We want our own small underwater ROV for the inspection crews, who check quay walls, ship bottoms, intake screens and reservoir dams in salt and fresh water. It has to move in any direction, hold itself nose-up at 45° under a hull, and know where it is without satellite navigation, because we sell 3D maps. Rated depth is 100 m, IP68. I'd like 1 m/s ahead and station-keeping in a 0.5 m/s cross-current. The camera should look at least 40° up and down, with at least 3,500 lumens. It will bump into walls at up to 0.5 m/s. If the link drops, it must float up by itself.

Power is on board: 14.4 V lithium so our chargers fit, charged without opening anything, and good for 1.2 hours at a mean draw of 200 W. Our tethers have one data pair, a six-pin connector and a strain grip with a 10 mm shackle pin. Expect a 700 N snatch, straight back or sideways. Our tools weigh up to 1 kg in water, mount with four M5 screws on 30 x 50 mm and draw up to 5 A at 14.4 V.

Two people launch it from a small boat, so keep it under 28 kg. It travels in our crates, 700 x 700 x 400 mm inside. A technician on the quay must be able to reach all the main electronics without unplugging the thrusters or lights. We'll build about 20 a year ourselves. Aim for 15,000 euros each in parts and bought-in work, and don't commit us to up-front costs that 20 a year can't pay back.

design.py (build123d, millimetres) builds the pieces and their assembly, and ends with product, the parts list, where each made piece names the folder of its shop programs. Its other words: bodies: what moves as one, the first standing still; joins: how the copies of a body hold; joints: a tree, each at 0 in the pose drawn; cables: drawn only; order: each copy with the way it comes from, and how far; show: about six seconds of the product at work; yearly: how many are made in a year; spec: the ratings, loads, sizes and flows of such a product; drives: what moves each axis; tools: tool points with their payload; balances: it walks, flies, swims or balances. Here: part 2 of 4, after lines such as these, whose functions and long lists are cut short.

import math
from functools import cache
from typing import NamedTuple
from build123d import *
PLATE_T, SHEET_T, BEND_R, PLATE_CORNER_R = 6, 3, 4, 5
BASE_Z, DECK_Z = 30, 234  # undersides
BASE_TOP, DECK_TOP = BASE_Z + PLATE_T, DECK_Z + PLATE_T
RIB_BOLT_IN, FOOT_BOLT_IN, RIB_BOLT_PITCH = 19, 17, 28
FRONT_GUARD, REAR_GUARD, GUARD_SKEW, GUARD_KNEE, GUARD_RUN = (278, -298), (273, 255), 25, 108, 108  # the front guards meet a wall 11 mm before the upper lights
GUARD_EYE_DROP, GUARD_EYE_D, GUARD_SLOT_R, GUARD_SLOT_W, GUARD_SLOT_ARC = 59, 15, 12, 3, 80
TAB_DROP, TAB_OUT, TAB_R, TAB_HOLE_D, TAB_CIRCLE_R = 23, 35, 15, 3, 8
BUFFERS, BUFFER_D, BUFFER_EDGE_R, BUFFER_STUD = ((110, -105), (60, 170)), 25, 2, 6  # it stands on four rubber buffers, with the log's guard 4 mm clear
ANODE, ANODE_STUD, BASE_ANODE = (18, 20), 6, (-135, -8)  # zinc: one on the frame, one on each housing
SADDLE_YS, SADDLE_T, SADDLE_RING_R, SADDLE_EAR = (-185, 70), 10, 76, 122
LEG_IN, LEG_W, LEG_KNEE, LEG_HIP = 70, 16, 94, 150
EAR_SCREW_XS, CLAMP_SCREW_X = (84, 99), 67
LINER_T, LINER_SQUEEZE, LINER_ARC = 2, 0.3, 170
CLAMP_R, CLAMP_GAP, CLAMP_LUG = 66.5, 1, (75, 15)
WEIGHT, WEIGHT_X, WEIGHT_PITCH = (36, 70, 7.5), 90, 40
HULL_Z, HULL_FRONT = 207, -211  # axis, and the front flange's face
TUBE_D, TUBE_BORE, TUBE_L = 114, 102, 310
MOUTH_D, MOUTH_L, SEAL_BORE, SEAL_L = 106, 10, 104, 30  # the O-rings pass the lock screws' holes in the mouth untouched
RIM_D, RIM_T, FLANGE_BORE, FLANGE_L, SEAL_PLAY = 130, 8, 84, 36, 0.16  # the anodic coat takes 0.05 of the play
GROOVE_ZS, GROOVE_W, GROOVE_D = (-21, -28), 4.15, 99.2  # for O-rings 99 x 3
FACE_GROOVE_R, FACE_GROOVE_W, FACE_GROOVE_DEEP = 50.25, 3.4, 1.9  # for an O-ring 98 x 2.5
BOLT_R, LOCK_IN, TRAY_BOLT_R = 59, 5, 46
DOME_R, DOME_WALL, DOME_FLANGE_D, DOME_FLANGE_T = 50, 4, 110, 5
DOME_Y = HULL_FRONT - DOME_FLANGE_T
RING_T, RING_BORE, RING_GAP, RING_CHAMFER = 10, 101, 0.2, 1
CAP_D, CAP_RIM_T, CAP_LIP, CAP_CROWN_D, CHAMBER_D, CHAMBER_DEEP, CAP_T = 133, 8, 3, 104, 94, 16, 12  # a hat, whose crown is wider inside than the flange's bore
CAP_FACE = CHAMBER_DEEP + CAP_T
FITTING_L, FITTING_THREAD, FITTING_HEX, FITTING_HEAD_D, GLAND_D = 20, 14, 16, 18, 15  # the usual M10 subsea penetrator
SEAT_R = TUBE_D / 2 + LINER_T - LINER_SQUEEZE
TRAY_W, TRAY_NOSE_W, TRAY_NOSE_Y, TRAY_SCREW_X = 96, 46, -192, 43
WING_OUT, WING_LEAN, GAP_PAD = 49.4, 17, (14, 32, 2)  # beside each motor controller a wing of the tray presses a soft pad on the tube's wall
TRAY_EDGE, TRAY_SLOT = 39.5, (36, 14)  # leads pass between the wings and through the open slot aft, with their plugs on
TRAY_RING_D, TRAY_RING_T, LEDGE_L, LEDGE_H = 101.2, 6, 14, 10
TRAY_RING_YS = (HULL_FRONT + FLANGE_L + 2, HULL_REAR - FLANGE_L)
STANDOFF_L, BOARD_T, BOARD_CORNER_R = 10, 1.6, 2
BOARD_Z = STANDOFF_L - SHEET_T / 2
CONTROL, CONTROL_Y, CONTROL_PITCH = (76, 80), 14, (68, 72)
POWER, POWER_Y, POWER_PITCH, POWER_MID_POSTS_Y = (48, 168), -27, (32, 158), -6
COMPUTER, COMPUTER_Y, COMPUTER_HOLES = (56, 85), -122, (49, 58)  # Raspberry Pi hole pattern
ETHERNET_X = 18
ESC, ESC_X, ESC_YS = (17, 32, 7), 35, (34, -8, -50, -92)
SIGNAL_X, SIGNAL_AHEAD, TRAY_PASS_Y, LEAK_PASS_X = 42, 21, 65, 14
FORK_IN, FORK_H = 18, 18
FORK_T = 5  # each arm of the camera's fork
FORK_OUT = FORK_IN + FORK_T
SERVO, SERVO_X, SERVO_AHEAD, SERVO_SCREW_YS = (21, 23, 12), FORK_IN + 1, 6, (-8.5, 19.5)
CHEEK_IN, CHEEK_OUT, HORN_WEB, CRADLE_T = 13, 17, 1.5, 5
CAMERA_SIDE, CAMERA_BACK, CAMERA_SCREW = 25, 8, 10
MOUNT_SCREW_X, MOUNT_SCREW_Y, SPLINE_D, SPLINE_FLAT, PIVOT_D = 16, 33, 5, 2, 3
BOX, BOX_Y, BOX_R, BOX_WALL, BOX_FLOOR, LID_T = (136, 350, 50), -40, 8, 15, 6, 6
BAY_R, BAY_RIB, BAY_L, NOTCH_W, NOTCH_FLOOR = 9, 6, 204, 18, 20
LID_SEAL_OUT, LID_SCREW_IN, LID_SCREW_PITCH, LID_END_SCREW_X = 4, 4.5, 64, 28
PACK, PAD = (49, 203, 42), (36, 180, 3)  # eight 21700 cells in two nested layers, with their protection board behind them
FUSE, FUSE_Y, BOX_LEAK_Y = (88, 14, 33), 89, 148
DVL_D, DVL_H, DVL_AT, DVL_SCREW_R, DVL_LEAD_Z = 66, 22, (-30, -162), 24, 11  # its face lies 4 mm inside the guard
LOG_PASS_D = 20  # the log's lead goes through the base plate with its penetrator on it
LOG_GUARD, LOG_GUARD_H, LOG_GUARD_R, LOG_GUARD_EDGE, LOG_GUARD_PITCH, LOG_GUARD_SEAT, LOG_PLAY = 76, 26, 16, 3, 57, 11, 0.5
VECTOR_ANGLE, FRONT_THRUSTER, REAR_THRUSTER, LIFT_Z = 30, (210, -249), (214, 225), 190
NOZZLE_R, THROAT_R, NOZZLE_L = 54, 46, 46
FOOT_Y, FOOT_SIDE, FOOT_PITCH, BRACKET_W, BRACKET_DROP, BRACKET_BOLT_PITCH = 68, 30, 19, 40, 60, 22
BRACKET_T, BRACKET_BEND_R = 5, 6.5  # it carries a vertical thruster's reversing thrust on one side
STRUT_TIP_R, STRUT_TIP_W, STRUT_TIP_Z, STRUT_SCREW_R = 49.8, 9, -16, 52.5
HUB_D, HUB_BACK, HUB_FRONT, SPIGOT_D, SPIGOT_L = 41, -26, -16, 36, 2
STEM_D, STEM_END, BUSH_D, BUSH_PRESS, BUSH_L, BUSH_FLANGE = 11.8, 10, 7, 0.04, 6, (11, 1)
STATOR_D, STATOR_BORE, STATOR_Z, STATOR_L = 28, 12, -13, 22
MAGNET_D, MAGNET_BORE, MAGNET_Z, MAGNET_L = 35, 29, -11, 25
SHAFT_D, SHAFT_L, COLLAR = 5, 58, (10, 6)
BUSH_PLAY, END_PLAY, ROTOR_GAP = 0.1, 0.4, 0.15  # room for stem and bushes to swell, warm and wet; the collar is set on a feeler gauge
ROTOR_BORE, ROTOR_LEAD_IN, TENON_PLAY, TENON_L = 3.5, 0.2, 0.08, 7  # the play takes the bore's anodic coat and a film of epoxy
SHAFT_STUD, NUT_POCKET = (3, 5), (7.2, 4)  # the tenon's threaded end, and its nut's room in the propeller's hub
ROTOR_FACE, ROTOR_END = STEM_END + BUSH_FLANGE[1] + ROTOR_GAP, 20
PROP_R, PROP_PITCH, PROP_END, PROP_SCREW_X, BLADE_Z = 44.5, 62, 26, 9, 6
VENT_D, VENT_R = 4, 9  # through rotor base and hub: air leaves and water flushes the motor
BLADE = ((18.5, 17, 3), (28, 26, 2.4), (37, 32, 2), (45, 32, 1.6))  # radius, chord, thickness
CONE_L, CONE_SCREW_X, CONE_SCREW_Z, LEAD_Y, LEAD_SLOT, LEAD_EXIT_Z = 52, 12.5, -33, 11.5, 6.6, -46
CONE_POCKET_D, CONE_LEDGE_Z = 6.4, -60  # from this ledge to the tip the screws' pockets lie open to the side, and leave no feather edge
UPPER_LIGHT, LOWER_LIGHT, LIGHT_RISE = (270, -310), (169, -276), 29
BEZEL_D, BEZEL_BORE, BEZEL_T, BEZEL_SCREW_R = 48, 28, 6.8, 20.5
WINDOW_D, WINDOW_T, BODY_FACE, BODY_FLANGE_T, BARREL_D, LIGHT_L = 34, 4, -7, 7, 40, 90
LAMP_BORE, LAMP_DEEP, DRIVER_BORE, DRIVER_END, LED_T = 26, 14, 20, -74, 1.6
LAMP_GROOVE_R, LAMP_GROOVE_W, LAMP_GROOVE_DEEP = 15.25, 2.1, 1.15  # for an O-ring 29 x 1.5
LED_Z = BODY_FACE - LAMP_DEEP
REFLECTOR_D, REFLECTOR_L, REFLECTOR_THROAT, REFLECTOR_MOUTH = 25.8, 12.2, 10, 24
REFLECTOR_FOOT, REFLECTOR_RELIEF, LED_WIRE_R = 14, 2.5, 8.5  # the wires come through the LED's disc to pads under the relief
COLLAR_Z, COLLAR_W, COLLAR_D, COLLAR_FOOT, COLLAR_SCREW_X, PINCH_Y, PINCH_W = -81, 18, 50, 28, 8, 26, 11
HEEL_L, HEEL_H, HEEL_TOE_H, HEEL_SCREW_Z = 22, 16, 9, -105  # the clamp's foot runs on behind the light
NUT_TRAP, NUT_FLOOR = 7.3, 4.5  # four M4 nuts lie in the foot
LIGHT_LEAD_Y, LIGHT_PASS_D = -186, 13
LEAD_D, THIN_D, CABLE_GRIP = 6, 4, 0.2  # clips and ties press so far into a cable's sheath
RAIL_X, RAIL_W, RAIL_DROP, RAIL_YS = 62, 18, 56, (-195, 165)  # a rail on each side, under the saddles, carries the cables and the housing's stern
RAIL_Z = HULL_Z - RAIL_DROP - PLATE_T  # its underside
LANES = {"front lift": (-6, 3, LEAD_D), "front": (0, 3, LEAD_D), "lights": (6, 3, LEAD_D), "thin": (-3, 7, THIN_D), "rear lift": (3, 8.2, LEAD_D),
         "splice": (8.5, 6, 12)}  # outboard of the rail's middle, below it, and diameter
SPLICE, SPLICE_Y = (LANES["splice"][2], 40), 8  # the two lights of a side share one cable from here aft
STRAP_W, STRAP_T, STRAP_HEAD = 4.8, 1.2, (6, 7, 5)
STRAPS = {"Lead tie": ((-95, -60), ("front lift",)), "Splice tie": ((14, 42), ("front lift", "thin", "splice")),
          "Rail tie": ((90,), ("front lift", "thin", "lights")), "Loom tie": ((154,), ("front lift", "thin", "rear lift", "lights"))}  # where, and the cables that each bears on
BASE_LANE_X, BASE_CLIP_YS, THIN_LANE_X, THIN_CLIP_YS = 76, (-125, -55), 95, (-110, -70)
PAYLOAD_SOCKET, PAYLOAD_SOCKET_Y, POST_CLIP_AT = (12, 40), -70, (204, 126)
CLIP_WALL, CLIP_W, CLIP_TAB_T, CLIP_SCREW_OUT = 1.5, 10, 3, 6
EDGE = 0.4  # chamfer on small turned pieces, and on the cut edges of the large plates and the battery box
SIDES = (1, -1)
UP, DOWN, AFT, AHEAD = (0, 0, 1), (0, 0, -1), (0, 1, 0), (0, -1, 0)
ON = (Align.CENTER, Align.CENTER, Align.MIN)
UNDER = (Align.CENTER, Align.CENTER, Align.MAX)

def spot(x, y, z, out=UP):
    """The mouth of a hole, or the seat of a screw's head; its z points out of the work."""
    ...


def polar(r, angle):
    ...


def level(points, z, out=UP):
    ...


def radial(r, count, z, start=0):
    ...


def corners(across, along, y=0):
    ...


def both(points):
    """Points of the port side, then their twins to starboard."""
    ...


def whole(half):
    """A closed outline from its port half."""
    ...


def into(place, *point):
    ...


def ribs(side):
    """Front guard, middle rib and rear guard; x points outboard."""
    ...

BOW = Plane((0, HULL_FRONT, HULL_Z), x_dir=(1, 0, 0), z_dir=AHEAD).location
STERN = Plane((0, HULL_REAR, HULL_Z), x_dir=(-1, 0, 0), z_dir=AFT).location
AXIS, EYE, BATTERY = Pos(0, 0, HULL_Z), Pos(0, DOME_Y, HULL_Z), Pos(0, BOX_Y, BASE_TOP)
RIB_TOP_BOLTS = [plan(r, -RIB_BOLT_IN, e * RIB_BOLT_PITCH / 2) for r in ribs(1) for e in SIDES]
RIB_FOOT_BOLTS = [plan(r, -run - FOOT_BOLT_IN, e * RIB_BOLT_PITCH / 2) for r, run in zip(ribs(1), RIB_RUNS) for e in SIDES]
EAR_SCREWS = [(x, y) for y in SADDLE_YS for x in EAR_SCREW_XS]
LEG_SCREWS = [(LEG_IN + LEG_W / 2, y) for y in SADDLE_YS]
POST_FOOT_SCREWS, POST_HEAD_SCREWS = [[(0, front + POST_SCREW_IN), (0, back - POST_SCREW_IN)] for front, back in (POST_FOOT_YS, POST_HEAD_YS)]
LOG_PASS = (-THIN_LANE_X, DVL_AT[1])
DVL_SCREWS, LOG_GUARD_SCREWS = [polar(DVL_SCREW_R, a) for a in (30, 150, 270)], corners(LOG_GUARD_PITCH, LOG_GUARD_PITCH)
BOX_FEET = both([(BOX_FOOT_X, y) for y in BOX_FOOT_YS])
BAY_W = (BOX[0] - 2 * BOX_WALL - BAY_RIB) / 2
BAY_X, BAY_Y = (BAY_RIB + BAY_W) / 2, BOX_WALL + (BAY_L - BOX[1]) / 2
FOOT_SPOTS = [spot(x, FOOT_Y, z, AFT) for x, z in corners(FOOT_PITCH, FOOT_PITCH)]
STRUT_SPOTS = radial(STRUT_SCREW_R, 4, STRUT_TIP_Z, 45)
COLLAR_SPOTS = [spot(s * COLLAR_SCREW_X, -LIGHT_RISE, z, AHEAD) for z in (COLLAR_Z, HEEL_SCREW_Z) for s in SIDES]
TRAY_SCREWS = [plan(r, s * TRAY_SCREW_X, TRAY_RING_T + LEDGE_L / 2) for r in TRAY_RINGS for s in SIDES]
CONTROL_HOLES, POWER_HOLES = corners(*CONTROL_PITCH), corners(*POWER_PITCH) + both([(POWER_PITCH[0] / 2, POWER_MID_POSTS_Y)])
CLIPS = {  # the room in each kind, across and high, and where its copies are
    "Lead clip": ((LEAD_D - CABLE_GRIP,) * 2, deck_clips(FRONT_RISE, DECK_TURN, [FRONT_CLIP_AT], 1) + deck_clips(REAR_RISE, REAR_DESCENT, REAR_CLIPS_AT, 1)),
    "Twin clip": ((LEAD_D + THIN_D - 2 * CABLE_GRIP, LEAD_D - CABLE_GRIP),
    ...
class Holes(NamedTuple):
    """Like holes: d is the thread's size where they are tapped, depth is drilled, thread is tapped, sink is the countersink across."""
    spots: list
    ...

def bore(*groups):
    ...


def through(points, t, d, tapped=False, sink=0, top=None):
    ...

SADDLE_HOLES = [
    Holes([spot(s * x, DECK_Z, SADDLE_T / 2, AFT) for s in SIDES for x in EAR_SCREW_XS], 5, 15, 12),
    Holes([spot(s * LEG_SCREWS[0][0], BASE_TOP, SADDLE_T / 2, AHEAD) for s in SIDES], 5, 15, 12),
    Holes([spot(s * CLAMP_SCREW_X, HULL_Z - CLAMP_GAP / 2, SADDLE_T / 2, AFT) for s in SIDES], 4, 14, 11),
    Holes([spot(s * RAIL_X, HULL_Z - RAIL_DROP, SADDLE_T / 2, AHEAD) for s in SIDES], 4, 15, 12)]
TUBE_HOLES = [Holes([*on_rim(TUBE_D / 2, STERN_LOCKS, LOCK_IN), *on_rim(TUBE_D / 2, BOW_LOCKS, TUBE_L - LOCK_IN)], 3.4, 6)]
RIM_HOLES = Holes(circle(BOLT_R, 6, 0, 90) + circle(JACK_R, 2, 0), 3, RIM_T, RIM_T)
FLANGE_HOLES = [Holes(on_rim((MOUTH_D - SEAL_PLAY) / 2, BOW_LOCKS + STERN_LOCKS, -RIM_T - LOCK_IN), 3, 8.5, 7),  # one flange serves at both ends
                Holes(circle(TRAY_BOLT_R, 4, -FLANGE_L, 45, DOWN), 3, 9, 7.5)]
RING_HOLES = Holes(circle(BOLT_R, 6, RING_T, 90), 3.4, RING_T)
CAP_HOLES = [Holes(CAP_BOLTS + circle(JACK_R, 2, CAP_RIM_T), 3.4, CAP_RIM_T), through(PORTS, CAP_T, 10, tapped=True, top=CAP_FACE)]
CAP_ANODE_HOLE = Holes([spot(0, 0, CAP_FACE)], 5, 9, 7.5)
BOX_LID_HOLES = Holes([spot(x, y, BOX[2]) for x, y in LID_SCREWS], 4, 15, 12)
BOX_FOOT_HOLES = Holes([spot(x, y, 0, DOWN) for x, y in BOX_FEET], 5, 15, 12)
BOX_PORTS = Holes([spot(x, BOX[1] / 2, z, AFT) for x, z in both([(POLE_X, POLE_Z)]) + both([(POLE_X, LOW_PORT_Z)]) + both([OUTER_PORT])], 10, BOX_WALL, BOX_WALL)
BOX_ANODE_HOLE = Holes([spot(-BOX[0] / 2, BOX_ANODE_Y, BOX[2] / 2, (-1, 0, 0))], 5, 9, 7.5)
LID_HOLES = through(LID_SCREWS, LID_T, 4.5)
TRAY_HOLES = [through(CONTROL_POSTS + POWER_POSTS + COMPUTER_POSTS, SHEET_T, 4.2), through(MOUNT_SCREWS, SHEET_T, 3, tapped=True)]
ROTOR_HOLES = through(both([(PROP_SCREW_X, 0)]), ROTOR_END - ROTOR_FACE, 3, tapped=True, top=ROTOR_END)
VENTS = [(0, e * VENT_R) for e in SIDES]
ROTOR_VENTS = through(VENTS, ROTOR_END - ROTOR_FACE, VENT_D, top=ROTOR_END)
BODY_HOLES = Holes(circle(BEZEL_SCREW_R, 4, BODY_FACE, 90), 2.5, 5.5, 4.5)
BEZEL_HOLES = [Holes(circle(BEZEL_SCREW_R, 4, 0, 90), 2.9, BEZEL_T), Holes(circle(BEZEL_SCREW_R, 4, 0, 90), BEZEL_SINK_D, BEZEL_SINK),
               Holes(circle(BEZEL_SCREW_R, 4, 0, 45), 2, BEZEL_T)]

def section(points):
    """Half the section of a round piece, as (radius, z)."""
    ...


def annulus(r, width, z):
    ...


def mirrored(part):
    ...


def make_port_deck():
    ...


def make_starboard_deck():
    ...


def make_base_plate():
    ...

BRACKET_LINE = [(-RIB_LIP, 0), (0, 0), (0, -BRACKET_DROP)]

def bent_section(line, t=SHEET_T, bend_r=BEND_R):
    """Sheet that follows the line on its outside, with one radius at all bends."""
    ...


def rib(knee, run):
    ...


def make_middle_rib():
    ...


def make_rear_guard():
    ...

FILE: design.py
def guard_tab(hand):
    """The accessory tab on a front guard's upright, as (y, z)."""
    with BuildSketch() as tab:
        with Locations((hand * TAB_OUT / 2, -TAB_DROP)):
            SlotCenterToCenter(TAB_OUT, 2 * TAB_R)
    return tab.sketch


def guard_piercing(hand):
    """The tab's holes, and the eye with three curved slots that lets a sensor be set at an angle, as (y, z)."""
    with BuildSketch() as holes:
        with Locations((hand * TAB_OUT, -TAB_DROP)):
            Circle(TAB_HOLE_D / 2)
            with PolarLocations(TAB_CIRCLE_R, 6):
                Circle(TAB_HOLE_D / 2)
        with Locations((0, -GUARD_EYE_DROP)):
            Circle(GUARD_EYE_D / 2)
            for start in (50, 170, 290):
                SlotArc(Edge.make_circle(GUARD_SLOT_R, start_angle=start, end_angle=start + GUARD_SLOT_ARC), GUARD_SLOT_W)
    return holes.sketch


def front_guard(hand):
    with BuildPart() as guard:
        add(rib(GUARD_KNEE, GUARD_RUN))
        extrude(Plane.YZ * guard_tab(hand), SHEET_T, dir=(-1, 0, 0))
        extrude(Plane.YZ * guard_piercing(hand), SHEET_T, dir=(-1, 0, 0), mode=Mode.SUBTRACT)
    return guard.part


def make_port_guard():
    return front_guard(1)


def make_starboard_guard():
    return front_guard(-1)


BRACKET_SCREWS = corners(FOOT_PITCH, FOOT_PITCH, LIFT_Z - DECK_Z)
BRACKET_HOLES = [through([(-RIB_BOLT_IN, e * BRACKET_BOLT_PITCH / 2) for e in SIDES], BRACKET_T, 5.5, top=0),
                 Holes([spot(0, y, z, (1, 0, 0)) for y, z in BRACKET_SCREWS], 3.4, BRACKET_T)]


def make_thruster_bracket():
    with BuildPart() as bracket:
        extrude(bent_section(BRACKET_LINE, BRACKET_T, BRACKET_BEND_R), BRACKET_W / 2, both=True)
        bore(*BRACKET_HOLES)
    return bracket.part


def saddle_flat():
    """Seen from ahead: two legs astride the battery box, and the housing's seat between them."""
    out, split_z = LEG_IN + LEG_W, HULL_Z - CLAMP_GAP / 2
    hip = SADDLE_EAR - LEG_W - 2
    with BuildSketch() as flat:
        Polygon(*whole([(hip, HULL_Z - 26), (hip, LEG_HIP + 5), (LEG_IN, LEG_KNEE + 6), (LEG_IN, BASE_TOP), (out, BASE_TOP), (out, LEG_KNEE),
                        (SADDLE_EAR, LEG_HIP), (SADDLE_EAR, DECK_Z), (SADDLE_RING_R + 1, DECK_Z), (SADDLE_RING_R + 1, split_z)]), align=None)
        fillet([v for v in flat.vertices() if LEG_KNEE - 1 < v.Y < split_z - 1], 12)
        with Locations((0, HULL_Z)):
            Circle(SADDLE_RING_R)
            Rectangle(2 * RAIL_X + RAIL_W + 2, RAIL_DROP, align=(Align.CENTER, Align.MAX))  # seats for the cable rails
            Circle(SEAT_R, mode=Mode.SUBTRACT)
        with Locations((0, split_z)):
            Rectangle(2 * SADDLE_RING_R + 2, 100, align=(Align.CENTER, Align.MIN), mode=Mode.SUBTRACT)
    return flat.sketch


def make_saddle():
    with BuildPart() as saddle:
        extrude(saddle_flat(), SADDLE_T)
        bore(*SADDLE_HOLES)
    return saddle.part


def make_hull_clamp():
    with BuildPart() as clamp:
        with BuildSketch(Plane.XZ):
            Circle(CLAMP_R)
            Rectangle(2 * CLAMP_LUG[0], 2 * CLAMP_LUG[1])
            Circle(SEAT_R, mode=Mode.SUBTRACT)
        extrude(amount=SADDLE_T / 2 + 1, both=True)
        split(bisect_by=Plane.XY.offset(CLAMP_GAP / 2))
        screws = both([(CLAMP_SCREW_X, 0)])
        bore(through(screws, CLAMP_LUG[1], 4.5), through(screws, 20, 8, top=CLAMP_LUG[1] + 20))
    return clamp.part


def make_liner():
    with BuildPart() as liner:
        with BuildSketch():
            Circle(SEAT_R)
            Circle(SEAT_R - LINER_T, mode=Mode.SUBTRACT)
            Polygon((0, 0), polar(100, 270 - LINER_ARC / 2), (-100, -100), (100, -100), polar(100, 270 + LINER_ARC / 2), align=None, mode=Mode.INTERSECT)
        extrude(amount=SADDLE_T / 2, both=True)
    return liner.part


# ================================================================ main housing
TUBE_END = [(TUBE_D / 2, 0.5), (TUBE_D / 2 - 0.5, 0), (MOUTH_D / 2 + 0.5, 0), (MOUTH_D / 2, 1.5), (MOUTH_D / 2, MOUTH_L),
            (SEAL_BORE / 2, MOUTH_L + 2), (SEAL_BORE / 2, SEAL_L), (TUBE_BORE / 2, SEAL_L + 3)]


def make_hull_tube():
    with BuildPart() as tube:
        revolve(section([*TUBE_END, *[(r, TUBE_L - z) for r, z in reversed(TUBE_END)]]), Axis.Z)
        bore(*TUBE_HOLES)
    return tube.part


PILOT_R, LAND_R = (MOUTH_D - SEAL_PLAY) / 2, (SEAL_BORE - SEAL_PLAY) / 2
FLANGE_SPIGOT = [(LAND_R - 0.6, -FLANGE_L), (LAND_R, 2 - FLANGE_L), (LAND_R, -RIM_T - MOUTH_L - 0.5), (PILOT_R, -RIM_T - MOUTH_L + 1.5),
                 (PILOT_R, -RIM_T), (RIM_D / 2 - 0.5, -RIM_T), (RIM_D / 2, 0.5 - RIM_T)]


def make_seal_flange():
    with BuildPart() as flange:
        revolve(section([(FLANGE_BORE / 2 + 0.5, 0), (FLANGE_BORE / 2, -0.5), (FLANGE_BORE / 2, 0.5 - FLANGE_L), (FLANGE_BORE / 2 + 0.5, -FLANGE_L),
                         *FLANGE_SPIGOT, (RIM_D / 2, -0.5), (RIM_D / 2 - 0.5, 0)]), Axis.Z)
        for z in GROOVE_ZS:
            extrude(annulus(GROOVE_D / 2 + 5, 10, z), -GROOVE_W, mode=Mode.SUBTRACT)
        extrude(annulus(FACE_GROOVE_R, FACE_GROOVE_W, 0), -FACE_GROOVE_DEEP, mode=Mode.SUBTRACT)
        bore(RIM_HOLES, *FLANGE_HOLES)
    return flange.part


RING_RECESS_R = DOME_FLANGE_D / 2 + 0.2


def make_dome_ring():
    with BuildPart() as ring:
        revolve(section([(RING_RECESS_R + 0.5, RING_GAP), (RIM_D / 2 - 0.5, RING_GAP), (RIM_D / 2, RING_GAP + 0.5), (RIM_D / 2, RING_T - RING_CHAMFER),
                         (RIM_D / 2 - RING_CHAMFER, RING_T), (RING_BORE / 2 + RING_CHAMFER, RING_T), (RING_BORE / 2, RING_T - RING_CHAMFER),
                         (RING_BORE / 2, DOME_FLANGE_T), (RING_RECESS_R, DOME_FLANGE_T), (RING_RECESS_R, RING_GAP + 0.5)]), Axis.Z)
        bore(RING_HOLES)
    return ring.part


CAP_LIP_R = (RIM_D + SEAL_PLAY) / 2  # the lip centres the cap on the flange's rim
CAP_INSIDE = [(CAP_LIP_R + 0.3, -CAP_LIP), (CAP_LIP_R, 0.3 - CAP_LIP), (CAP_LIP_R, 0), (CHAMBER_D / 2 + 0.3, 0), (CHAMBER_D / 2, 0.3), (CHAMBER_D / 2, CHAMBER_DEEP)]
CAP_OUTSIDE = [(CAP_CROWN_D / 2 - 0.5, CAP_FACE), (CAP_CROWN_D / 2, CAP_FACE - 0.5), (CAP_CROWN_D / 2, CAP_RIM_T), (CAP_D / 2 - 0.5, CAP_RIM_T), (CAP_D / 2, CAP_RIM_T - 0.5)]
CAP_LIP_EDGE = [(CAP_D / 2 - 0.3, -CAP_LIP), (CAP_D / 2, 0.3 - CAP_LIP)]


def make_end_cap():
    with BuildPart() as cap:
        revolve(section([*CAP_INSIDE, (0, CHAMBER_DEEP), (0, CAP_FACE), *CAP_OUTSIDE, *reversed(CAP_LIP_EDGE)]), Axis.Z)
        bore(*CAP_HOLES, CAP_ANODE_HOLE)
    return cap.part


WINGS = [Pos(0, y, SHEET_T / 2) * Plane((s * x, 0, z), x_dir=(-s * z, 0, x), z_dir=(s * x, 0, z)).location
         for x, z in [polar(WING_OUT, WING_LEAN)] for y in ESC_YS for s in SIDES]  # the middle of each wing's outer face
WING_TIP = into(WINGS[0], GAP_PAD[0] / 2, 0, 0)
WING_HEEL = WING_TIP.X + WING_TIP.Z * math.tan(math.radians(WING_LEAN))
WING_LINE = [(TRAY_EDGE, 0), (WING_HEEL, 0), (WING_TIP.X, WING_TIP.Z)]


def tray_flat(wing_end=TRAY_EDGE):
    """The flat, with the wings reaching out to wing_end."""
    front, rear = TRAY_RING_YS[0] + TRAY_RING_T + 0.5, TRAY_RING_YS[1] - TRAY_RING_T - 0.5
    first, last = ESC_YS[-1] - 2 * SIGNAL_AHEAD + ESC[1] / 2, ESC_YS[0] + 2 * SIGNAL_AHEAD - ESC[1] / 2
    with BuildSketch() as flat:
        Polygon(*whole([(TRAY_NOSE_W / 2, TRAY_NOSE_Y), (TRAY_NOSE_W / 2, front), (TRAY_W / 2, front), (TRAY_W / 2, first), (TRAY_EDGE, first),
                        (TRAY_EDGE, last), (TRAY_W / 2, last), (TRAY_W / 2, rear), (TRAY_SLOT[0] / 2, rear), (TRAY_SLOT[0] / 2, rear - TRAY_SLOT[1])]), align=None)
        fillet(flat.vertices(), 2)
        with Locations(*[(0, y) for y in ESC_YS]):
            Rectangle(2 * wing_end, GAP_PAD[1])
        with Locations(*TRAY_SCREWS):
            Circle(1.7, mode=Mode.SUBTRACT)
    return flat.sketch


def make_tray():
    with BuildPart() as tray:
        for y in ESC_YS:
            extrude(Pos(0, y) * bent_section(WING_LINE[::-1]), GAP_PAD[1] / 2, both=True)
        mirror(about=Plane.YZ)
        extrude(tray_flat(), SHEET_T)
        bore(*TRAY_HOLES)
    return tray.part


TRAY_RING_SPOTS = [spot(x, TRAY_RING_T, z, AFT) for x, z in (polar(TRAY_BOLT_R, a) for a in (45, 135, 225, 315))]


def make_tray_ring():
    with BuildPart() as ring:
        with BuildSketch(Plane.XZ):
            Circle(TRAY_RING_D / 2)
        extrude(amount=-TRAY_RING_T - LEDGE_L)
        with BuildSketch(Plane.XZ.offset(-TRAY_RING_T)):
            Circle(TRAY_RING_D)
            with Locations(*both([(TRAY_SCREW_X + 5, -(SHEET_T + LEDGE_H) / 2)])):
                Rectangle(18, LEDGE_H, mode=Mode.SUBTRACT)
        extrude(amount=-LEDGE_L, mode=Mode.SUBTRACT)
        with BuildSketch(Plane.XZ):
            Circle(FLANGE_BORE / 2)
        extrude(amount=-TRAY_RING_T, mode=Mode.SUBTRACT)
        bore(Holes(TRAY_RING_SPOTS, 3.4, TRAY_RING_T), through(both([(TRAY_SCREW_X, TRAY_RING_T + LEDGE_L / 2)]), LEDGE_H, 2.3, top=-SHEET_T / 2))
    return ring.part


def board(size, holes):
    with BuildPart() as pcb:
        with BuildSketch():
            RectangleRounded(*size, BOARD_CORNER_R)
            with Locations(*holes):
                Circle(1.6, mode=Mode.SUBTRACT)
        extrude(amount=BOARD_T)
    return pcb.part


def make_control_board():
    return board(CONTROL, CONTROL_HOLES)


def make_power_board():
    return board(POWER, POWER_HOLES)


MOUNT_BACK = TRAY_NOSE_Y - DOME_Y
SERVO_SPOTS = [spot(FORK_OUT, y, 0, (1, 0, 0)) for y in SERVO_SCREW_YS]
PIVOT_HOLE = Holes([spot(-FORK_OUT, 0, 0, (-1, 0, 0))], PIVOT_D + 0.2, FORK_T)


def make_camera_mount():
    with BuildPart() as mount:
        with BuildSketch(Plane.YZ):
            with Locations((-13, 0)):
                RectangleRounded(13 + MOUNT_BACK - 0.5, FORK_H, 3, align=(Align.MIN, Align.CENTER))
        extrude(amount=FORK_OUT, both=True)
        Box(2 * FORK_IN, 2 * (MOUNT_BACK - 4), FORK_H, mode=Mode.SUBTRACT)
        with Locations((0, MOUNT_BACK - 4, SHEET_T / 2)):
            Box(2 * FORK_OUT, 19, (FORK_H - SHEET_T) / 2, align=(Align.CENTER, Align.MIN, Align.MIN))
        with Locations((FORK_IN, SERVO[1] / 2 - SERVO_AHEAD, 0)):
            Box(10, SERVO[1] + 0.5, SERVO[2] + 0.5, align=(Align.MIN, Align.CENTER, Align.CENTER), mode=Mode.SUBTRACT)
        bore(Holes(SERVO_SPOTS, 1.7, FORK_T), PIVOT_HOLE, through(both([(MOUNT_SCREW_X, MOUNT_SCREW_Y)]), FORK_H / 2, 3.4))
    return mount.part


def spline_section(play=0.0):
    with BuildSketch(Plane.YZ.offset(CHEEK_IN + HORN_WEB)) as d_shape:
        Circle(SPLINE_D / 2 + play)
        split(bisect_by=Plane.XZ.offset(-SPLINE_FLAT - play))
    return d_shape.sketch


CAMERA_SPOTS = [spot(s * CAMERA_SCREW, CAMERA_BACK - BOARD_T, s * CAMERA_SCREW, AHEAD) for s in SIDES]
HORN_SPOT, SPLINE_END = spot(CHEEK_IN, 0, 0, (-1, 0, 0)), spot(CHEEK_IN + HORN_WEB, 0, 0, (-1, 0, 0))


def make_camera_cradle():
    back = CAMERA_BACK + CRADLE_T
    with BuildPart() as cradle:
        with BuildSketch(Plane.YZ):
            Polygon((-6, -4), (CAMERA_BACK, -13), (back, -13), (back, 13), (CAMERA_BACK, 13), (-6, 4), align=None)
        extrude(amount=CHEEK_OUT, both=True)
        Box(2 * CHEEK_IN, 2 * CAMERA_BACK, 30, mode=Mode.SUBTRACT)
        extrude(spline_section(play=0.1), CHEEK_OUT, dir=(1, 0, 0), mode=Mode.SUBTRACT)
        bore(Holes([spot(-CHEEK_OUT, 0, 0, (-1, 0, 0))], PIVOT_D + 0.3, CHEEK_OUT - CHEEK_IN), Holes([HORN_SPOT], 2.4, HORN_WEB),
             Holes(CAMERA_SPOTS, 1.7, BOARD_T + CRADLE_T))
    return cradle.part


# ================================================================ battery box
def lid_flat():
    with BuildSketch() as flat:
        RectangleRounded(*BOX[:2], BOX_R)
    return flat.sketch


AFT_BAY_L = BOX[1] - 2 * BOX_WALL - BAY_L - BAY_RIB
BAYS = [*[(s * BAY_X, BAY_Y, BAY_W, BAY_L) for s in SIDES],  # x, y, across, along; the ribs between them prop the lid
        (0, (BOX[1] - AFT_BAY_L) / 2 - BOX_WALL, BOX[0] - 2 * BOX_WALL, AFT_BAY_L)]
LEAD_NOTCHES = both([(BAY_X, BAY_Y + (BAY_L + BAY_RIB) / 2)])


def lid_seal_line(out=0.0):
    grow = LID_SEAL_OUT + out
    with BuildSketch() as line:
        RectangleRounded(BOX[0] - 2 * (BOX_WALL - grow), BOX[1] - 2 * (BOX_WALL - grow), BAY_R + grow)
    return line.sketch


def make_battery_box():
    with BuildPart() as box:
        extrude(lid_flat(), BOX[2])
        with BuildSketch(Plane.XY.offset(BOX_FLOOR)):
            for x, y, across, along in BAYS:
                with Locations((x, y)):
                    RectangleRounded(across, along, BAY_R)
        extrude(amount=BOX[2], mode=Mode.SUBTRACT)
        under, *_, top = box.edges().group_by(Axis.Z)
        chamfer(under + top, EDGE)
        with Locations(*[(x, y, NOTCH_FLOOR) for x, y in LEAD_NOTCHES]):
            Box(NOTCH_W, 2 * BAY_RIB, BOX[2], align=ON, mode=Mode.SUBTRACT)
        with BuildSketch(Plane.XY.offset(BOX[2])):
            add(lid_seal_line(FACE_GROOVE_W / 2))
            add(lid_seal_line(-FACE_GROOVE_W / 2), mode=Mode.SUBTRACT)
        extrude(amount=-FACE_GROOVE_DEEP, mode=Mode.SUBTRACT)
        bore(BOX_LID_HOLES, BOX_FOOT_HOLES, BOX_PORTS, BOX_ANODE_HOLE)
    return box.part


def make_battery_lid():
    with BuildPart() as lid:
        extrude(lid_flat(), LID_T)
        chamfer(lid.edges().group_by(Axis.Z)[-1], 0.5)
        bore(LID_HOLES)
    return lid.part


def pad_flat():
    with BuildSketch() as flat:
        RectangleRounded(*PAD[:2], 5)
    return flat.sketch


def make_pack_pad():
    with BuildPart() as pad:
        extrude(pad_flat(), PAD[2])
    return pad.part

# ================================================================ thruster
def make_nozzle():
    half = NOZZLE_L / 2
    with BuildPart() as nozzle:
        with BuildSketch(Plane.XZ) as foil:
            Polygon((THROAT_R, -half), (NOZZLE_R, -half), (NOZZLE_R, 6), (NOZZLE_R - 2, half), (THROAT_R + 1, half), (THROAT_R, 14), align=None)
            fillet([v for v in foil.vertices() if abs(v.Y) < half - 1], 60)
            fillet(foil.vertices().group_by(Axis.Y)[0], 3.5)
            fillet(foil.vertices().group_by(Axis.Y)[-1], 2)
        revolve(axis=Axis.Z)
        with BuildSketch(Plane.XZ.offset(-FOOT_Y)):
            RectangleRounded(FOOT_SIDE, FOOT_SIDE, 5)
        extrude(amount=FOOT_Y - THROAT_R - 2)
        with PolarLocations(0, 4, 45):  # recesses for the struts' tips
            with Locations((0, 0, STRUT_TIP_Z + 5)):
                Box(STRUT_TIP_R + 0.2, STRUT_TIP_W + 0.5, 20, align=(Align.MIN, Align.CENTER, Align.MAX), mode=Mode.SUBTRACT)
        bore(Holes(STRUT_SPOTS, 3.3, 4), Holes([s * Pos(0, 0, 3) for s in STRUT_SPOTS], 6.2, 3), Holes(FOOT_SPOTS, 4, 8))
    return nozzle.part


STEM_HOLE = Holes([spot(0, 0, STEM_END)], BUSH_D, STEM_END - HUB_BACK)
CONE_SPOTS = [spot(s * CONE_SCREW_X, 0, CONE_SCREW_Z, DOWN) for s in SIDES]


def make_motor_base():
    back = HUB_BACK - SPIGOT_L
    with BuildPart() as strut:
        for r, z, chord in ((HUB_D / 2 - 2, HUB_BACK + 4.5, 8), (THROAT_R - 3, STRUT_TIP_Z, 9)):
            with BuildSketch(Plane.YZ.offset(r)):
                with Locations((0, z)):
                    SlotOverall(chord, 4, rotation=90)
        loft()
        with BuildSketch(Plane.XY.offset(STRUT_TIP_Z)):
            tip = [(THROAT_R - 5, 2.5), (THROAT_R - 1, STRUT_TIP_W / 2), (STRUT_TIP_R, STRUT_TIP_W / 2)]
            Polygon(*[(r, -w) for r, w in tip], *reversed(tip), align=None)
        extrude(amount=5, both=True)
    with BuildPart() as base:
        revolve(section([(0, HUB_BACK), (7, HUB_BACK), (7, back), (SPIGOT_D / 2 - 0.5, back), (SPIGOT_D / 2, back + 0.5), (SPIGOT_D / 2, HUB_BACK),
                         (HUB_D / 2, HUB_BACK), (HUB_D / 2, HUB_FRONT), (8, HUB_FRONT), (8, STATOR_Z), (STEM_D / 2, STATOR_Z),
                         (STEM_D / 2, STEM_END - 0.4), (STEM_D / 2 - 0.4, STEM_END), (0, STEM_END)]), Axis.Z)
        extrude(annulus(MAGNET_D / 2 - 1.4, 1.6, HUB_FRONT), 3.5)  # the labyrinth's lip
        with PolarLocations(0, 4, 45):
            add(strut.part)
        with BuildSketch(Plane.XY.offset(back)):  # the lead is laid in from the side, and water comes in to flush the motor
            SlotCenterPoint((0, HUB_D / 2), (0, LEAD_Y), LEAD_SLOT)
        extrude(amount=MAGNET_Z - back, mode=Mode.SUBTRACT)
        bore(STEM_HOLE, Holes(STRUT_SPOTS, 2.3, 10), Holes(CONE_SPOTS, 2.3, 15))
    return base.part


def make_nose_cone():
    rim, seat, r = HUB_BACK - 0.2, HUB_BACK - SPIGOT_L, HUB_D / 2
    with BuildPart() as cone:
        with BuildSketch(Plane.XZ):
            with BuildLine():
                Polyline((0, HUB_BACK - CONE_L), (0, seat - 10), (7, seat - 10), (7, seat), (SPIGOT_D / 2 + 0.25, seat), (SPIGOT_D / 2 + 0.25, rim), (r, rim), (r, HUB_BACK - 20))
                Spline((r, HUB_BACK - 20), (r * 0.7, HUB_BACK - CONE_L + 11), (0, HUB_BACK - CONE_L), tangents=((0, -1), (-1, 0)))
            make_face()
        revolve(axis=Axis.Z)
        with BuildSketch(Plane.XZ):  # the lead's way out
            with Locations((0, (HUB_BACK + LEAD_EXIT_Z) / 2)):
                SlotCenterToCenter(HUB_BACK - LEAD_EXIT_Z, 7.5, rotation=90)
        extrude(amount=-HUB_D, mode=Mode.SUBTRACT)
        bore(Holes(CONE_SPOTS, 3.3, 6), Holes([s * Pos(0, 0, CONE_L) for s in CONE_SPOTS], CONE_POCKET_D, CONE_L))
        with BuildSketch(Plane.XY.offset(CONE_LEDGE_Z)):
            with PolarLocations(CONE_SCREW_X, 2):
                Rectangle(r, CONE_POCKET_D, align=(Align.MIN, Align.CENTER))
        extrude(amount=-CONE_L, mode=Mode.SUBTRACT)
    return cone.part


ROTOR_SPIGOT_R = MAGNET_BORE / 2 - 0.03
ROTOR_OUTSIDE = [(ROTOR_SPIGOT_R - 0.4, ROTOR_FACE), (ROTOR_SPIGOT_R, ROTOR_FACE + 0.4), (ROTOR_SPIGOT_R, MAGNET_Z + MAGNET_L),
                 (MAGNET_D / 2, MAGNET_Z + MAGNET_L), (MAGNET_D / 2, ROTOR_END - 0.4), (MAGNET_D / 2 - 0.4, ROTOR_END)]


def make_rotor_base():
    with BuildPart() as rotor:
        revolve(section([(ROTOR_BORE / 2, ROTOR_FACE + ROTOR_LEAD_IN), (ROTOR_BORE / 2 + ROTOR_LEAD_IN, ROTOR_FACE), *ROTOR_OUTSIDE, (ROTOR_BORE / 2, ROTOR_END)]), Axis.Z)
        bore(ROTOR_HOLES, ROTOR_VENTS)
    return rotor.part


TENON_R, SHOULDER_Z = (ROTOR_BORE - TENON_PLAY) / 2, SHAFT_L - SHAFT_STUD[1] - TENON_L
TENON = [(SHAFT_STUD[0] / 2 - EDGE, SHAFT_L), (SHAFT_STUD[0] / 2, SHAFT_L - EDGE), (SHAFT_STUD[0] / 2, SHOULDER_Z + TENON_L),
         (TENON_R, SHOULDER_Z + TENON_L - EDGE), (TENON_R, SHOULDER_Z)]


def make_shaft():  # a nut draws the rotor base against its shoulder, and epoxy fills the anodised bore round the tenon
    r = SHAFT_D / 2
    with BuildPart() as shaft:
        revolve(section([(0, SHAFT_L), *TENON, (r, SHOULDER_Z), (r, EDGE), (r - EDGE, 0), (0, 0)]), Axis.Z)
    return shaft.part


PROP_SPOTS = [spot(s * PROP_SCREW_X, 0, ROTOR_END + 3) for s in SIDES]


@cache
def make_right_propeller():
    with BuildPart() as blade:
        for r, chord, thick in BLADE:
            with BuildSketch(Plane.YZ.offset(r)):
                with Locations((0, BLADE_Z)):
                    SlotOverall(chord, thick, rotation=math.degrees(math.atan(PROP_PITCH / (2 * math.pi * r))))
        loft()
        Cylinder(PROP_R, 60, mode=Mode.INTERSECT)
    with BuildPart() as propeller:
        with Locations((0, 0, HUB_FRONT + 1)):
            Cylinder(HUB_D / 2, PROP_END - HUB_FRONT - 1, align=ON)
        fillet(propeller.edges().sort_by(Axis.Z)[-1], 4)
        with PolarLocations(0, 3, 20):
            add(blade.part)
        bore(Holes([spot(0, 0, ROTOR_END)], MAGNET_D + 0.4, 40), Holes(PROP_SPOTS, 3.4, 3), Holes([s * Pos(0, 0, 3) for s in PROP_SPOTS], 6.2, 3),
             through(VENTS, PROP_END - ROTOR_END, VENT_D, top=PROP_END), Holes([spot(0, 0, ROTOR_END, DOWN)], *NUT_POCKET))
    return propeller.part


def make_left_propeller():
    return mirrored(make_right_propeller())


# ================================================================ light
BODY_BACK = BODY_FACE - BODY_FLANGE_T
DRILL_POINT = 0.6  # a 118 degree point is 0.6 of its radius long


def make_light_body():
    point = DRIVER_END - (DRIVER_BORE / 2 - 5) * DRILL_POINT
    with BuildPart() as body:
        revolve(section([(LAMP_BORE / 2, BODY_FACE), (LAMP_BORE / 2, LED_Z), (DRIVER_BORE / 2, LED_Z), (DRIVER_BORE / 2, DRIVER_END), (5, point), (5, -LIGHT_L),
                         (BARREL_D / 2 - 1, -LIGHT_L), (BARREL_D / 2, 1 - LIGHT_L), (BARREL_D / 2, BODY_BACK), (BEZEL_D / 2 - 0.5, BODY_BACK),
                         (BEZEL_D / 2, BODY_BACK + 0.5), (BEZEL_D / 2, BODY_FACE - 0.5), (BEZEL_D / 2 - 0.5, BODY_FACE)]), Axis.Z)
        extrude(annulus(LAMP_GROOVE_R, LAMP_GROOVE_W, BODY_FACE), -LAMP_GROOVE_DEEP, mode=Mode.SUBTRACT)
        bore(BODY_HOLES)
    return body.part


BEZEL_RECESS_R, BEZEL_SEAT = WINDOW_D / 2 + 0.15, BODY_FACE + WINDOW_T


def make_bezel():
    with BuildPart() as bezel:
        revolve(section([(BEZEL_BORE / 2 + 1.5, 0), (BEZEL_BORE / 2, -1.5), (BEZEL_BORE / 2, BEZEL_SEAT), (BEZEL_RECESS_R, BEZEL_SEAT), (BEZEL_RECESS_R, -BEZEL_T),
                         (BEZEL_D / 2 - 0.3, -BEZEL_T), (BEZEL_D / 2, 0.3 - BEZEL_T), (BEZEL_D / 2, -0.3), (BEZEL_D / 2 - 0.3, 0)]), Axis.Z)
        bore(*BEZEL_HOLES)
    return bezel.part


REFLECTOR_BACK = [(REFLECTOR_FOOT / 2, 0), (REFLECTOR_FOOT / 2, REFLECTOR_RELIEF), (REFLECTOR_D / 2 - EDGE, REFLECTOR_RELIEF), (REFLECTOR_D / 2, REFLECTOR_RELIEF + EDGE)]


def make_reflector():
    with BuildPart() as reflector:
        revolve(section([(REFLECTOR_THROAT / 2, 0), *REFLECTOR_BACK, (REFLECTOR_D / 2, REFLECTOR_L),
                         (REFLECTOR_MOUTH / 2, REFLECTOR_L), (REFLECTOR_THROAT / 2, 1)]), Axis.Z)
    return reflector.part


PINCH_SPOTS = [spot(s * PINCH_W / 2, PINCH_Y, COLLAR_Z, (s, 0, 0)) for s in SIDES]


NUT_SEATS = [Plane(into(s, 0, 0, -NUT_FLOOR), x_dir=UP, z_dir=AFT).location for s in COLLAR_SPOTS]


def make_light_clamp():
    back = COLLAR_Z - COLLAR_W / 2
    with BuildPart() as clamp:
        with BuildSketch(Plane.XY.offset(COLLAR_Z)):
            Circle(COLLAR_D / 2)
            Rectangle(COLLAR_FOOT, LIGHT_RISE, align=(Align.CENTER, Align.MAX))
            RectangleRounded(PINCH_W, PINCH_Y + 3.5, 2, align=(Align.CENTER, Align.MIN))
            Circle(BARREL_D / 2 + 0.05, mode=Mode.SUBTRACT)
            Rectangle(2, COLLAR_D, align=(Align.CENTER, Align.MIN), mode=Mode.SUBTRACT)
        extrude(amount=COLLAR_W / 2, both=True)
        with BuildSketch(Plane.YZ.shift_origin((0, -LIGHT_RISE, back))):  # the heel, which also stops the light's tail
            Polygon((0, 0), (0, -HEEL_L), (HEEL_TOE_H, -HEEL_L), (HEEL_H, -HEEL_L / 4), (HEEL_H, 0), align=None)
        extrude(amount=COLLAR_FOOT / 2, both=True)
        for seat in NUT_SEATS:
            extrude(seat * hexagon(NUT_TRAP), HEEL_H, mode=Mode.SUBTRACT)
        bore(Holes(PINCH_SPOTS[:1], 3.4, PINCH_W), Holes([s * Pos(0, 0, 8) for s in PINCH_SPOTS], 7, 8), Holes(COLLAR_SPOTS, 4.5, NUT_FLOOR))
    return clamp.part


# ================================================================ bought parts
def hexagon(across, z=0.0):
    with BuildSketch(Plane.XY.offset(z)) as flats:
        RegularPolygon(across / 2, 6, major_radius=False)
    return flats.sketch


def screw(d, length, head, key, top):
    """A socket screw from the outline of its head, as (radius, z) from the shank outward."""
    with BuildPart() as part:
        revolve(section([(0, -length), (d * 0.38, -length), (d / 2, d * 0.12 - length), *head, (0, top)]), Axis.Z)
        extrude(hexagon(key, top), -0.4 * d, mode=Mode.SUBTRACT)
    return part.part


@cache
def cap_screw(d, length):
    r, key = {2: (1.9, 1.5), 2.5: (2.25, 2), 3: (2.75, 2.5), 4: (3.5, 3), 5: (4.25, 4)}[d]
    return screw(d, length, [(d / 2, 0), (r, 0), (r, 0.9 * d), (0.9 * r, d)], key, d)


@cache
def button_screw(d, length):
    r, h = 0.95 * d, 0.55 * d
    return screw(d, length, [(d / 2, 0), (r, 0), (r, 0.15 * h), (0.8 * r, 0.65 * h), (0.45 * r, h)], {3: 2, 4: 2.5, 5: 3}[d], h)


@cache
def sunk_screw(d, length):
    return screw(d, length, [(d / 2, -0.62 * d), (1.12 * d, 0)], {3: 2, 4: 2.5, 5: 3}[d], 0)


@cache
def tapping_screw(d, length):
    r, h = 0.95 * d, 0.83 * d
    with BuildPart() as part:
        revolve(section([(0, -length), (0.1 * d, -length), (d / 2, 0.8 * d - length), (d / 2, 0), (r, 0), (r, 0.58 * h), (0.65 * r, h), (0, h)]), Axis.Z)
        with Locations((0, 0, h)):
            for turn in (0, 90):
                Box(d, 0.22 * d, h, rotation=(0, 0, turn), mode=Mode.SUBTRACT)
    return part.part


@cache
def lock_nut(d):
    across, hex_h, h = {3: (5.5, 2.4, 4), 5: (8, 4.7, 6.2)}[d]
    with BuildPart() as nut:
        extrude(hexagon(across), hex_h)
        Cylinder(0.47 * across, h, align=ON)
        Hole(d / 2)
    return nut.part


def plain_nut(d):
    across, h = {3: (5.5, 2.4), 4: (7, 3.2)}[d]
    with BuildPart() as nut:
        extrude(hexagon(across), h)
        Hole(d / 2)
    return nut.part


def make_dome_nut():
    with BuildPart() as nut:
        Cylinder(3.8, 10, align=ON)
        fillet(nut.edges().sort_by(Axis.Z)[-1], 3.5)
        extrude(hexagon(8), 4)
        Cylinder(2.5, 6, align=ON, mode=Mode.SUBTRACT)
    return nut.part


def stack(*steps, bore_d=0.0):
    """A round part from its steps, as (diameter, from z, to z)."""
    with BuildPart() as part:
        for d, z0, z1 in steps:
            with Locations((0, 0, z0)):
                Cylinder(d / 2, z1 - z0, align=ON)
        if bore_d:
            Hole(bore_d / 2)
    return part.part


def grommet(hole_d, plate_t, bore_d):
    return stack((hole_d + 2, -1.5, 0), (hole_d, 0, plate_t), (hole_d + 2, plate_t, plate_t + 1.5), bore_d=bore_d)


def cable_clip(kind):
    (across, high), _ = CLIPS[kind]
    r = high / 2 - 0.1
    with BuildPart() as clip:
        with BuildSketch(Plane.XZ):
            RectangleRounded(across + 2 * CLIP_WALL, 2 * (high + CLIP_WALL), r + CLIP_WALL)
            Rectangle(across / 2 + CLIP_SCREW_OUT + 4, CLIP_TAB_T, align=Align.MIN)
            RectangleRounded(across, 2 * high, r, mode=Mode.SUBTRACT)
        extrude(amount=CLIP_W / 2, both=True)
        split(bisect_by=Plane.XY)
        bore(through([(across / 2 + CLIP_SCREW_OUT, 0)], CLIP_TAB_T, 3.4))
    return clip.part


def taut_loop(rounds, grow):
    """The outline of a band drawn round circles, given as (centre, radius) in counter-clockwise order."""
    normals = [Vector(polar(1, math.degrees(math.atan2((b - a).Y, (b - a).X) - math.acos((r - s) / (b - a).length)))) for (a, r), (b, s) in zip(rounds, rounds[1:] + rounds[:1])]
    with BuildSketch(Plane.XZ) as loop:
        with BuildLine():
            for k, ((before, q), (centre, r)) in enumerate(zip(rounds[-1:] + rounds, rounds)):
                start, end = centre + normals[k - 1] * (r + grow), centre + normals[k] * (r + grow)
                Line(before + normals[k - 1] * (q + grow), start)
                if r + grow:
                    RadiusArc(start, end, -r - grow)
        make_face()
    return loop.sketch


def cable_tie(kind):
    half = RAIL_W / 2
    cables = [(Vector(x, -below), d / 2 - CABLE_GRIP * (d <= LEAD_D)) for x, below, d in (LANES[name] for name in STRAPS[kind][1])]
    rounds = [(Vector(x, z), 0) for x, z in ((half, PLATE_T), (-half, PLATE_T), (-half, 0))] + cables + [(Vector(half, 0), 0)] * (kind != "Splice tie")
    with BuildPart() as tie:
        extrude(taut_loop(rounds, STRAP_T), STRAP_W / 2, both=True)
        with Locations((0, 0, PLATE_T)):
            Box(*STRAP_HEAD, align=ON)
        extrude(taut_loop(rounds, 0), STRAP_W, both=True, mode=Mode.SUBTRACT)
    return tie.part


def block(size, r=1.5):
    with BuildPart() as part:
        Box(*size, align=ON)
        fillet(part.edges().filter_by(Axis.Z), r)
    return part.part


@cache
def o_ring(bore_d, cord):
    with BuildPart() as ring:
        Torus((bore_d + cord) / 2, cord / 2)
    return ring.part


def make_lid_seal():
    line = lid_seal_line().wire()
    with BuildPart() as ring:
        with BuildSketch(Plane(line @ 0, z_dir=line % 0)):
            Circle(1.25)
        sweep(path=line)
    return ring.part


def fitting(cap_d, length, neck=0, cable_d=0):
    """An M10 bulkhead fitting as one solid with its gland's seal, its cap or its knob, and with the O-ring under its hexagon"""
    with BuildPart() as part:
        with Locations((0, 0, neck)):
            Cylinder(cap_d / 2, length - neck, align=ON)
        chamfer(part.edges().filter_by(GeomType.CIRCLE).sort_by(Axis.Z)[-1], 1.5)
        if neck:
            Cylinder(6, neck, align=ON)
        Cylinder(5, FITTING_THREAD, align=UNDER)
        Cylinder(FITTING_HEAD_D / 2, 2, align=ON)
        extrude(hexagon(FITTING_HEX), 8)
        if cable_d:
            Hole(cable_d / 2)
    return part.part


def make_rubber_foot():
    with BuildPart() as foot:
        add(stack((BUFFER_D, 0, BASE_Z), (5, -BUFFER_STUD, 0)))
        fillet(foot.edges().group_by(Axis.Z)[-1], BUFFER_EDGE_R)
    return foot.part


def make_anode():
    with BuildPart() as anode:
        add(stack((ANODE[0], 0, ANODE[1]), (5, -ANODE_STUD, 0)))
        extrude(hexagon(5, ANODE[1]), -5, mode=Mode.SUBTRACT)
    return anode.part


def make_led_lamp():
    with BuildPart() as lamp:
        add(stack((LAMP_BORE - 0.5, 0, LED_T), (7, LED_T, LED_T + 3)))
        bore(through(both([(LED_WIRE_R, 0)]), LED_T, 2))
    return lamp.part


def make_dome():
    with BuildPart() as dome:
        with BuildSketch(Plane.XZ):
            with Locations((0, DOME_FLANGE_T)):
                Circle(DOME_R)
            Rectangle(DOME_FLANGE_D, 2 * DOME_FLANGE_T)
            with Locations((0, DOME_FLANGE_T)):
                Circle(DOME_R - DOME_WALL, mode=Mode.SUBTRACT)
            Rectangle(2 * (DOME_R - DOME_WALL), 2 * DOME_FLANGE_T, mode=Mode.SUBTRACT)
            Rectangle(RIM_D, RIM_D, align=Align.MIN, mode=Mode.INTERSECT)
        revolve(axis=Axis.Z)
    return dome.part


def make_stator():
    with BuildPart() as stator:
        with BuildSketch(Plane.XY.offset(STATOR_Z + 2)):
            Circle(STATOR_D / 2)
            with PolarLocations(STATOR_D / 2, 9):
                Rectangle(2, 1.6, mode=Mode.SUBTRACT)
        extrude(amount=STATOR_L - 4)
        with Locations((0, 0, STATOR_Z)):
            Cylinder(STATOR_D / 2 - 1.2, STATOR_L, align=ON)
        Hole(STATOR_BORE / 2)
    return stator.part


def make_magnet_ring():
    with BuildPart() as ring:
        extrude(annulus((MAGNET_D + MAGNET_BORE) / 4, (MAGNET_D - MAGNET_BORE) / 2, MAGNET_Z), MAGNET_L)
        with BuildSketch(Plane.XY.offset(MAGNET_Z)):
            with PolarLocations(MAGNET_BORE / 2, 12):
                Rectangle(3, 1)
        extrude(amount=STATOR_L - 4, mode=Mode.SUBTRACT)
    return ring.part


def make_shaft_collar():
    with BuildPart() as collar:
        Cylinder(COLLAR[0] / 2, COLLAR[1])
        Hole(SHAFT_D / 2 + 0.01)
        bore(Holes(radial(COLLAR[0] / 2, 1, 0), 3, COLLAR[0] / 2))
    return collar.part


def set_screw(d, length):
    return screw(d, length, [(d / 2, 0)], d / 2, 0)


def make_servo_case():
    with BuildPart() as case:
        with Locations((SERVO_X, -SERVO_AHEAD, 0)):
            Box(*SERVO, align=(Align.MIN, Align.MIN, Align.CENTER))
        with Locations((FORK_OUT, sum(SERVO_SCREW_YS) / 2, 0)):
            Box(2, 33, SERVO[2], align=(Align.MIN, Align.CENTER, Align.CENTER))
        bore(Holes([s * Pos(0, 0, 2) for s in SERVO_SPOTS], 2.4, 2), Holes([spot(SERVO_X, 0, 0, (-1, 0, 0))], SPLINE_D + 0.1, 8))
    return case.part


def make_servo_output():
    with BuildPart() as output:
        extrude(spline_section(), CHEEK_OUT - CHEEK_IN, dir=(1, 0, 0))
        with BuildSketch(Plane.YZ.offset(CHEEK_OUT + 0.5)):
            Circle(SPLINE_D / 2)
        extrude(amount=SERVO_X + 7.4 - CHEEK_OUT)
        bore(Holes([SPLINE_END], 2, 6))
    return output.part


def make_camera():
    with BuildPart() as camera:
        with BuildSketch(Plane.XZ.offset(-CAMERA_BACK)):
            RectangleRounded(CAMERA_SIDE, CAMERA_SIDE, 2)
        extrude(amount=BOARD_T)
        with BuildSketch(Plane.XZ.offset(-CAMERA_BACK)):
            RectangleRounded(15, 15, 2)
        extrude(amount=7)
        with BuildSketch(Plane.XZ.offset(7 - CAMERA_BACK)):
            Circle(7)
        extrude(amount=13)
        with BuildSketch(Plane.XZ.offset(20 - CAMERA_BACK)):
            Circle(9)
        extrude(amount=5)
        bore(Holes(CAMERA_SPOTS, 2.4, BOARD_T))
    return camera.part


def make_computer():
    with BuildPart() as computer:
        with BuildSketch():
            RectangleRounded(*COMPUTER, 3)
            with Locations(*corners(*COMPUTER_HOLES, -10)):
                Circle(1.4, mode=Mode.SUBTRACT)
        extrude(amount=BOARD_T)
        with Locations((0, -12, BOARD_T)):
            Box(30, 40, 9, align=ON)
        with Locations(*[(x, 33, BOARD_T) for x in (-ETHERNET_X, 0, ETHERNET_X)]):
            Box(15, 19, 14, align=ON)
    return computer.part


def make_velocity_log():
    face = LOG_GUARD_H - DVL_H
    with BuildPart() as log:
        revolve(section([(0, face), (DVL_D / 2 - 12, face), (DVL_D / 2, face + 4), (DVL_D / 2, LOG_GUARD_H - 1), (DVL_D / 2 - 1, LOG_GUARD_H), (0, LOG_GUARD_H)]), Axis.Z)
        bore(through(DVL_SCREWS, 8, 3, top=LOG_GUARD_H))
    return log.part


def make_trim_weight():
    with BuildPart() as weight:
        add(block(WEIGHT, 4))
        bore(through([(0, e * WEIGHT_PITCH / 2) for e in SIDES], WEIGHT[2], 5.5))
    return weight.part


# ================================================================ assembly
def copies(places, piece):
    return [p * piece for p in places]


def each(frames, places):
    return [f * p for f in frames for p in places]


FLIP = Rot(0, 180, 0)
BUSH_PLACES = [Pos(0, 0, STEM_END), Pos(0, 0, HUB_BACK) * FLIP]
COLLAR_PLACE = Pos(0, 0, HUB_BACK - BUSH_FLANGE[1] - (END_PLAY - ROTOR_GAP) - COLLAR[1] / 2)
SET_SCREW_PLACE = COLLAR_PLACE * radial(SHAFT_D / 2 + 3, 1, 0)[0]
TRAY_PLACE = Pos(0, 0, HULL_Z - SHEET_T / 2)
TUBE_PLACE = BOW * Pos(0, 0, -RIM_T - TUBE_L)
SADDLES = [Plane((0, y + SADDLE_T / 2, 0), x_dir=(1, 0, 0), z_dir=AHEAD).location for y in SADDLE_YS]
LINERS = [s * Pos(0, HULL_Z, SADDLE_T / 2) * Rot(0, 0, turn) for turn in (0, 180) for s in SADDLES]
ESCS = [(s * ESC_X, y) for y in ESC_YS for s in SIDES]
TRAY_TOP, TRAY_UNDER = HULL_Z + SHEET_T / 2, HULL_Z - SHEET_T / 2
BOARD_TOP, BOARD_UNDER = HULL_Z + BOARD_Z + BOARD_T, HULL_Z - BOARD_Z - BOARD_T
LEAK_PLACE = Plane((0, TRAY_RING_YS[1] - TRAY_RING_T, HULL_Z - TRAY_BOLT_R), x_dir=(1, 0, 0), z_dir=AHEAD).location
DRIVER_Z, DRIVER_L = -52, 25
*BOX_POLES, BOX_SIGNAL, BOX_VENT, BOX_CHARGE, BOX_STOP = each([BATTERY], BOX_PORTS.spots)
BOX_LEAK_PLACE = BATTERY * Pos(0, BOX_LEAK_Y, BOX_FLOOR)
ANODES = [spot(*BASE_ANODE, BASE_TOP), STERN * CAP_ANODE_HOLE.spots[0], BATTERY * BOX_ANODE_HOLE.spots[0]]
RAILS = [Pos(s * RAIL_X, 0, RAIL_Z) for s in SIDES]
TIES = {kind: [rail * Pos(0, y, 0) * Rot(0, 0, 90 - 90 * s) for y in ys for s, rail in zip(SIDES, RAILS)] for kind, (ys, _) in STRAPS.items()}


def in_lane(name, side, y):
    x, below, _ = LANES[name]
    return Vector(side * (RAIL_X + x), y, RAIL_Z - below)


SPLICES = [spot(*in_lane("splice", s, SPLICE_Y), AFT) for s in SIDES]
PAYLOAD_OUTLET = spot(THIN_LANE_X, PAYLOAD_SOCKET_Y, BASE_TOP + PAYLOAD_SOCKET[0] / 2, AHEAD)
LOCK_SPOTS = each([TUBE_PLACE], TUBE_HOLES[0].spots)

if __name__ == "__main__":
    penetrator, plug = fitting(GLAND_D, FITTING_L, cable_d=LEAD_D), fitting(GLAND_D, 12)
    assembly = Compound(children=[
        Pos(0, 0, BASE_Z) * make_base_plate(),  # Base plate-1
        Pos(0, 0, DECK_Z) * make_port_deck(),  # Port deck-1
        Pos(0, 0, DECK_Z) * make_starboard_deck(),  # Starboard deck-1
        *copies(level(both([(UPPER_LIGHT[0], LIGHT_LEAD_Y)]), DECK_Z), grommet(LIGHT_PASS_D, PLATE_T, 6)),  # Deck grommet
        Pos(*LOG_PASS, BASE_Z) * grommet(LOG_PASS_D, PLATE_T, 6),  # Log grommet-1
        ribs(1)[0] * make_port_guard(),  # Port guard-1
        ribs(-1)[0] * make_starboard_guard(),  # Starboard guard-1
        *copies([ribs(s)[1] for s in SIDES], make_middle_rib()),  # Middle rib
        *copies([ribs(s)[2] for s in SIDES], make_rear_guard()),  # Rear guard
        *copies(SADDLES, make_saddle()),  # Saddle
        *copies(LINERS, make_liner()),  # Liner
        *copies([Pos(0, y, HULL_Z) for y in SADDLE_YS], make_hull_clamp()),  # Hull clamp
        *copies(level(both([(CLAMP_SCREW_X, y) for y in SADDLE_YS]), HULL_Z + CLAMP_LUG[1]), cap_screw(4, 25)),  # Hull clamp screw
        *copies(level(both(EAR_SCREWS), DECK_TOP), sunk_screw(5, 16)),  # Saddle screw, thread lock
        *copies(level(both(RIB_TOP_BOLTS), DECK_TOP), sunk_screw(5, 16)),  # Deck bolt
        *copies(level(both(RIB_TOP_BOLTS), DECK_Z - SHEET_T, DOWN), lock_nut(5)),  # Deck nut
        *copies(level(both(RIB_FOOT_BOLTS), BASE_Z - SHEET_T, DOWN), button_screw(5, 16)),  # Foot bolt
        *copies(level(both(RIB_FOOT_BOLTS), BASE_TOP), lock_nut(5)),  # Foot nut
        *copies(level([(x, y + BOX_Y) for x, y in BOX_FEET] + both(LEG_SCREWS) + POST_FOOT_SCREWS, BASE_Z, DOWN), button_screw(5, 16)),  # Base screw, thread lock
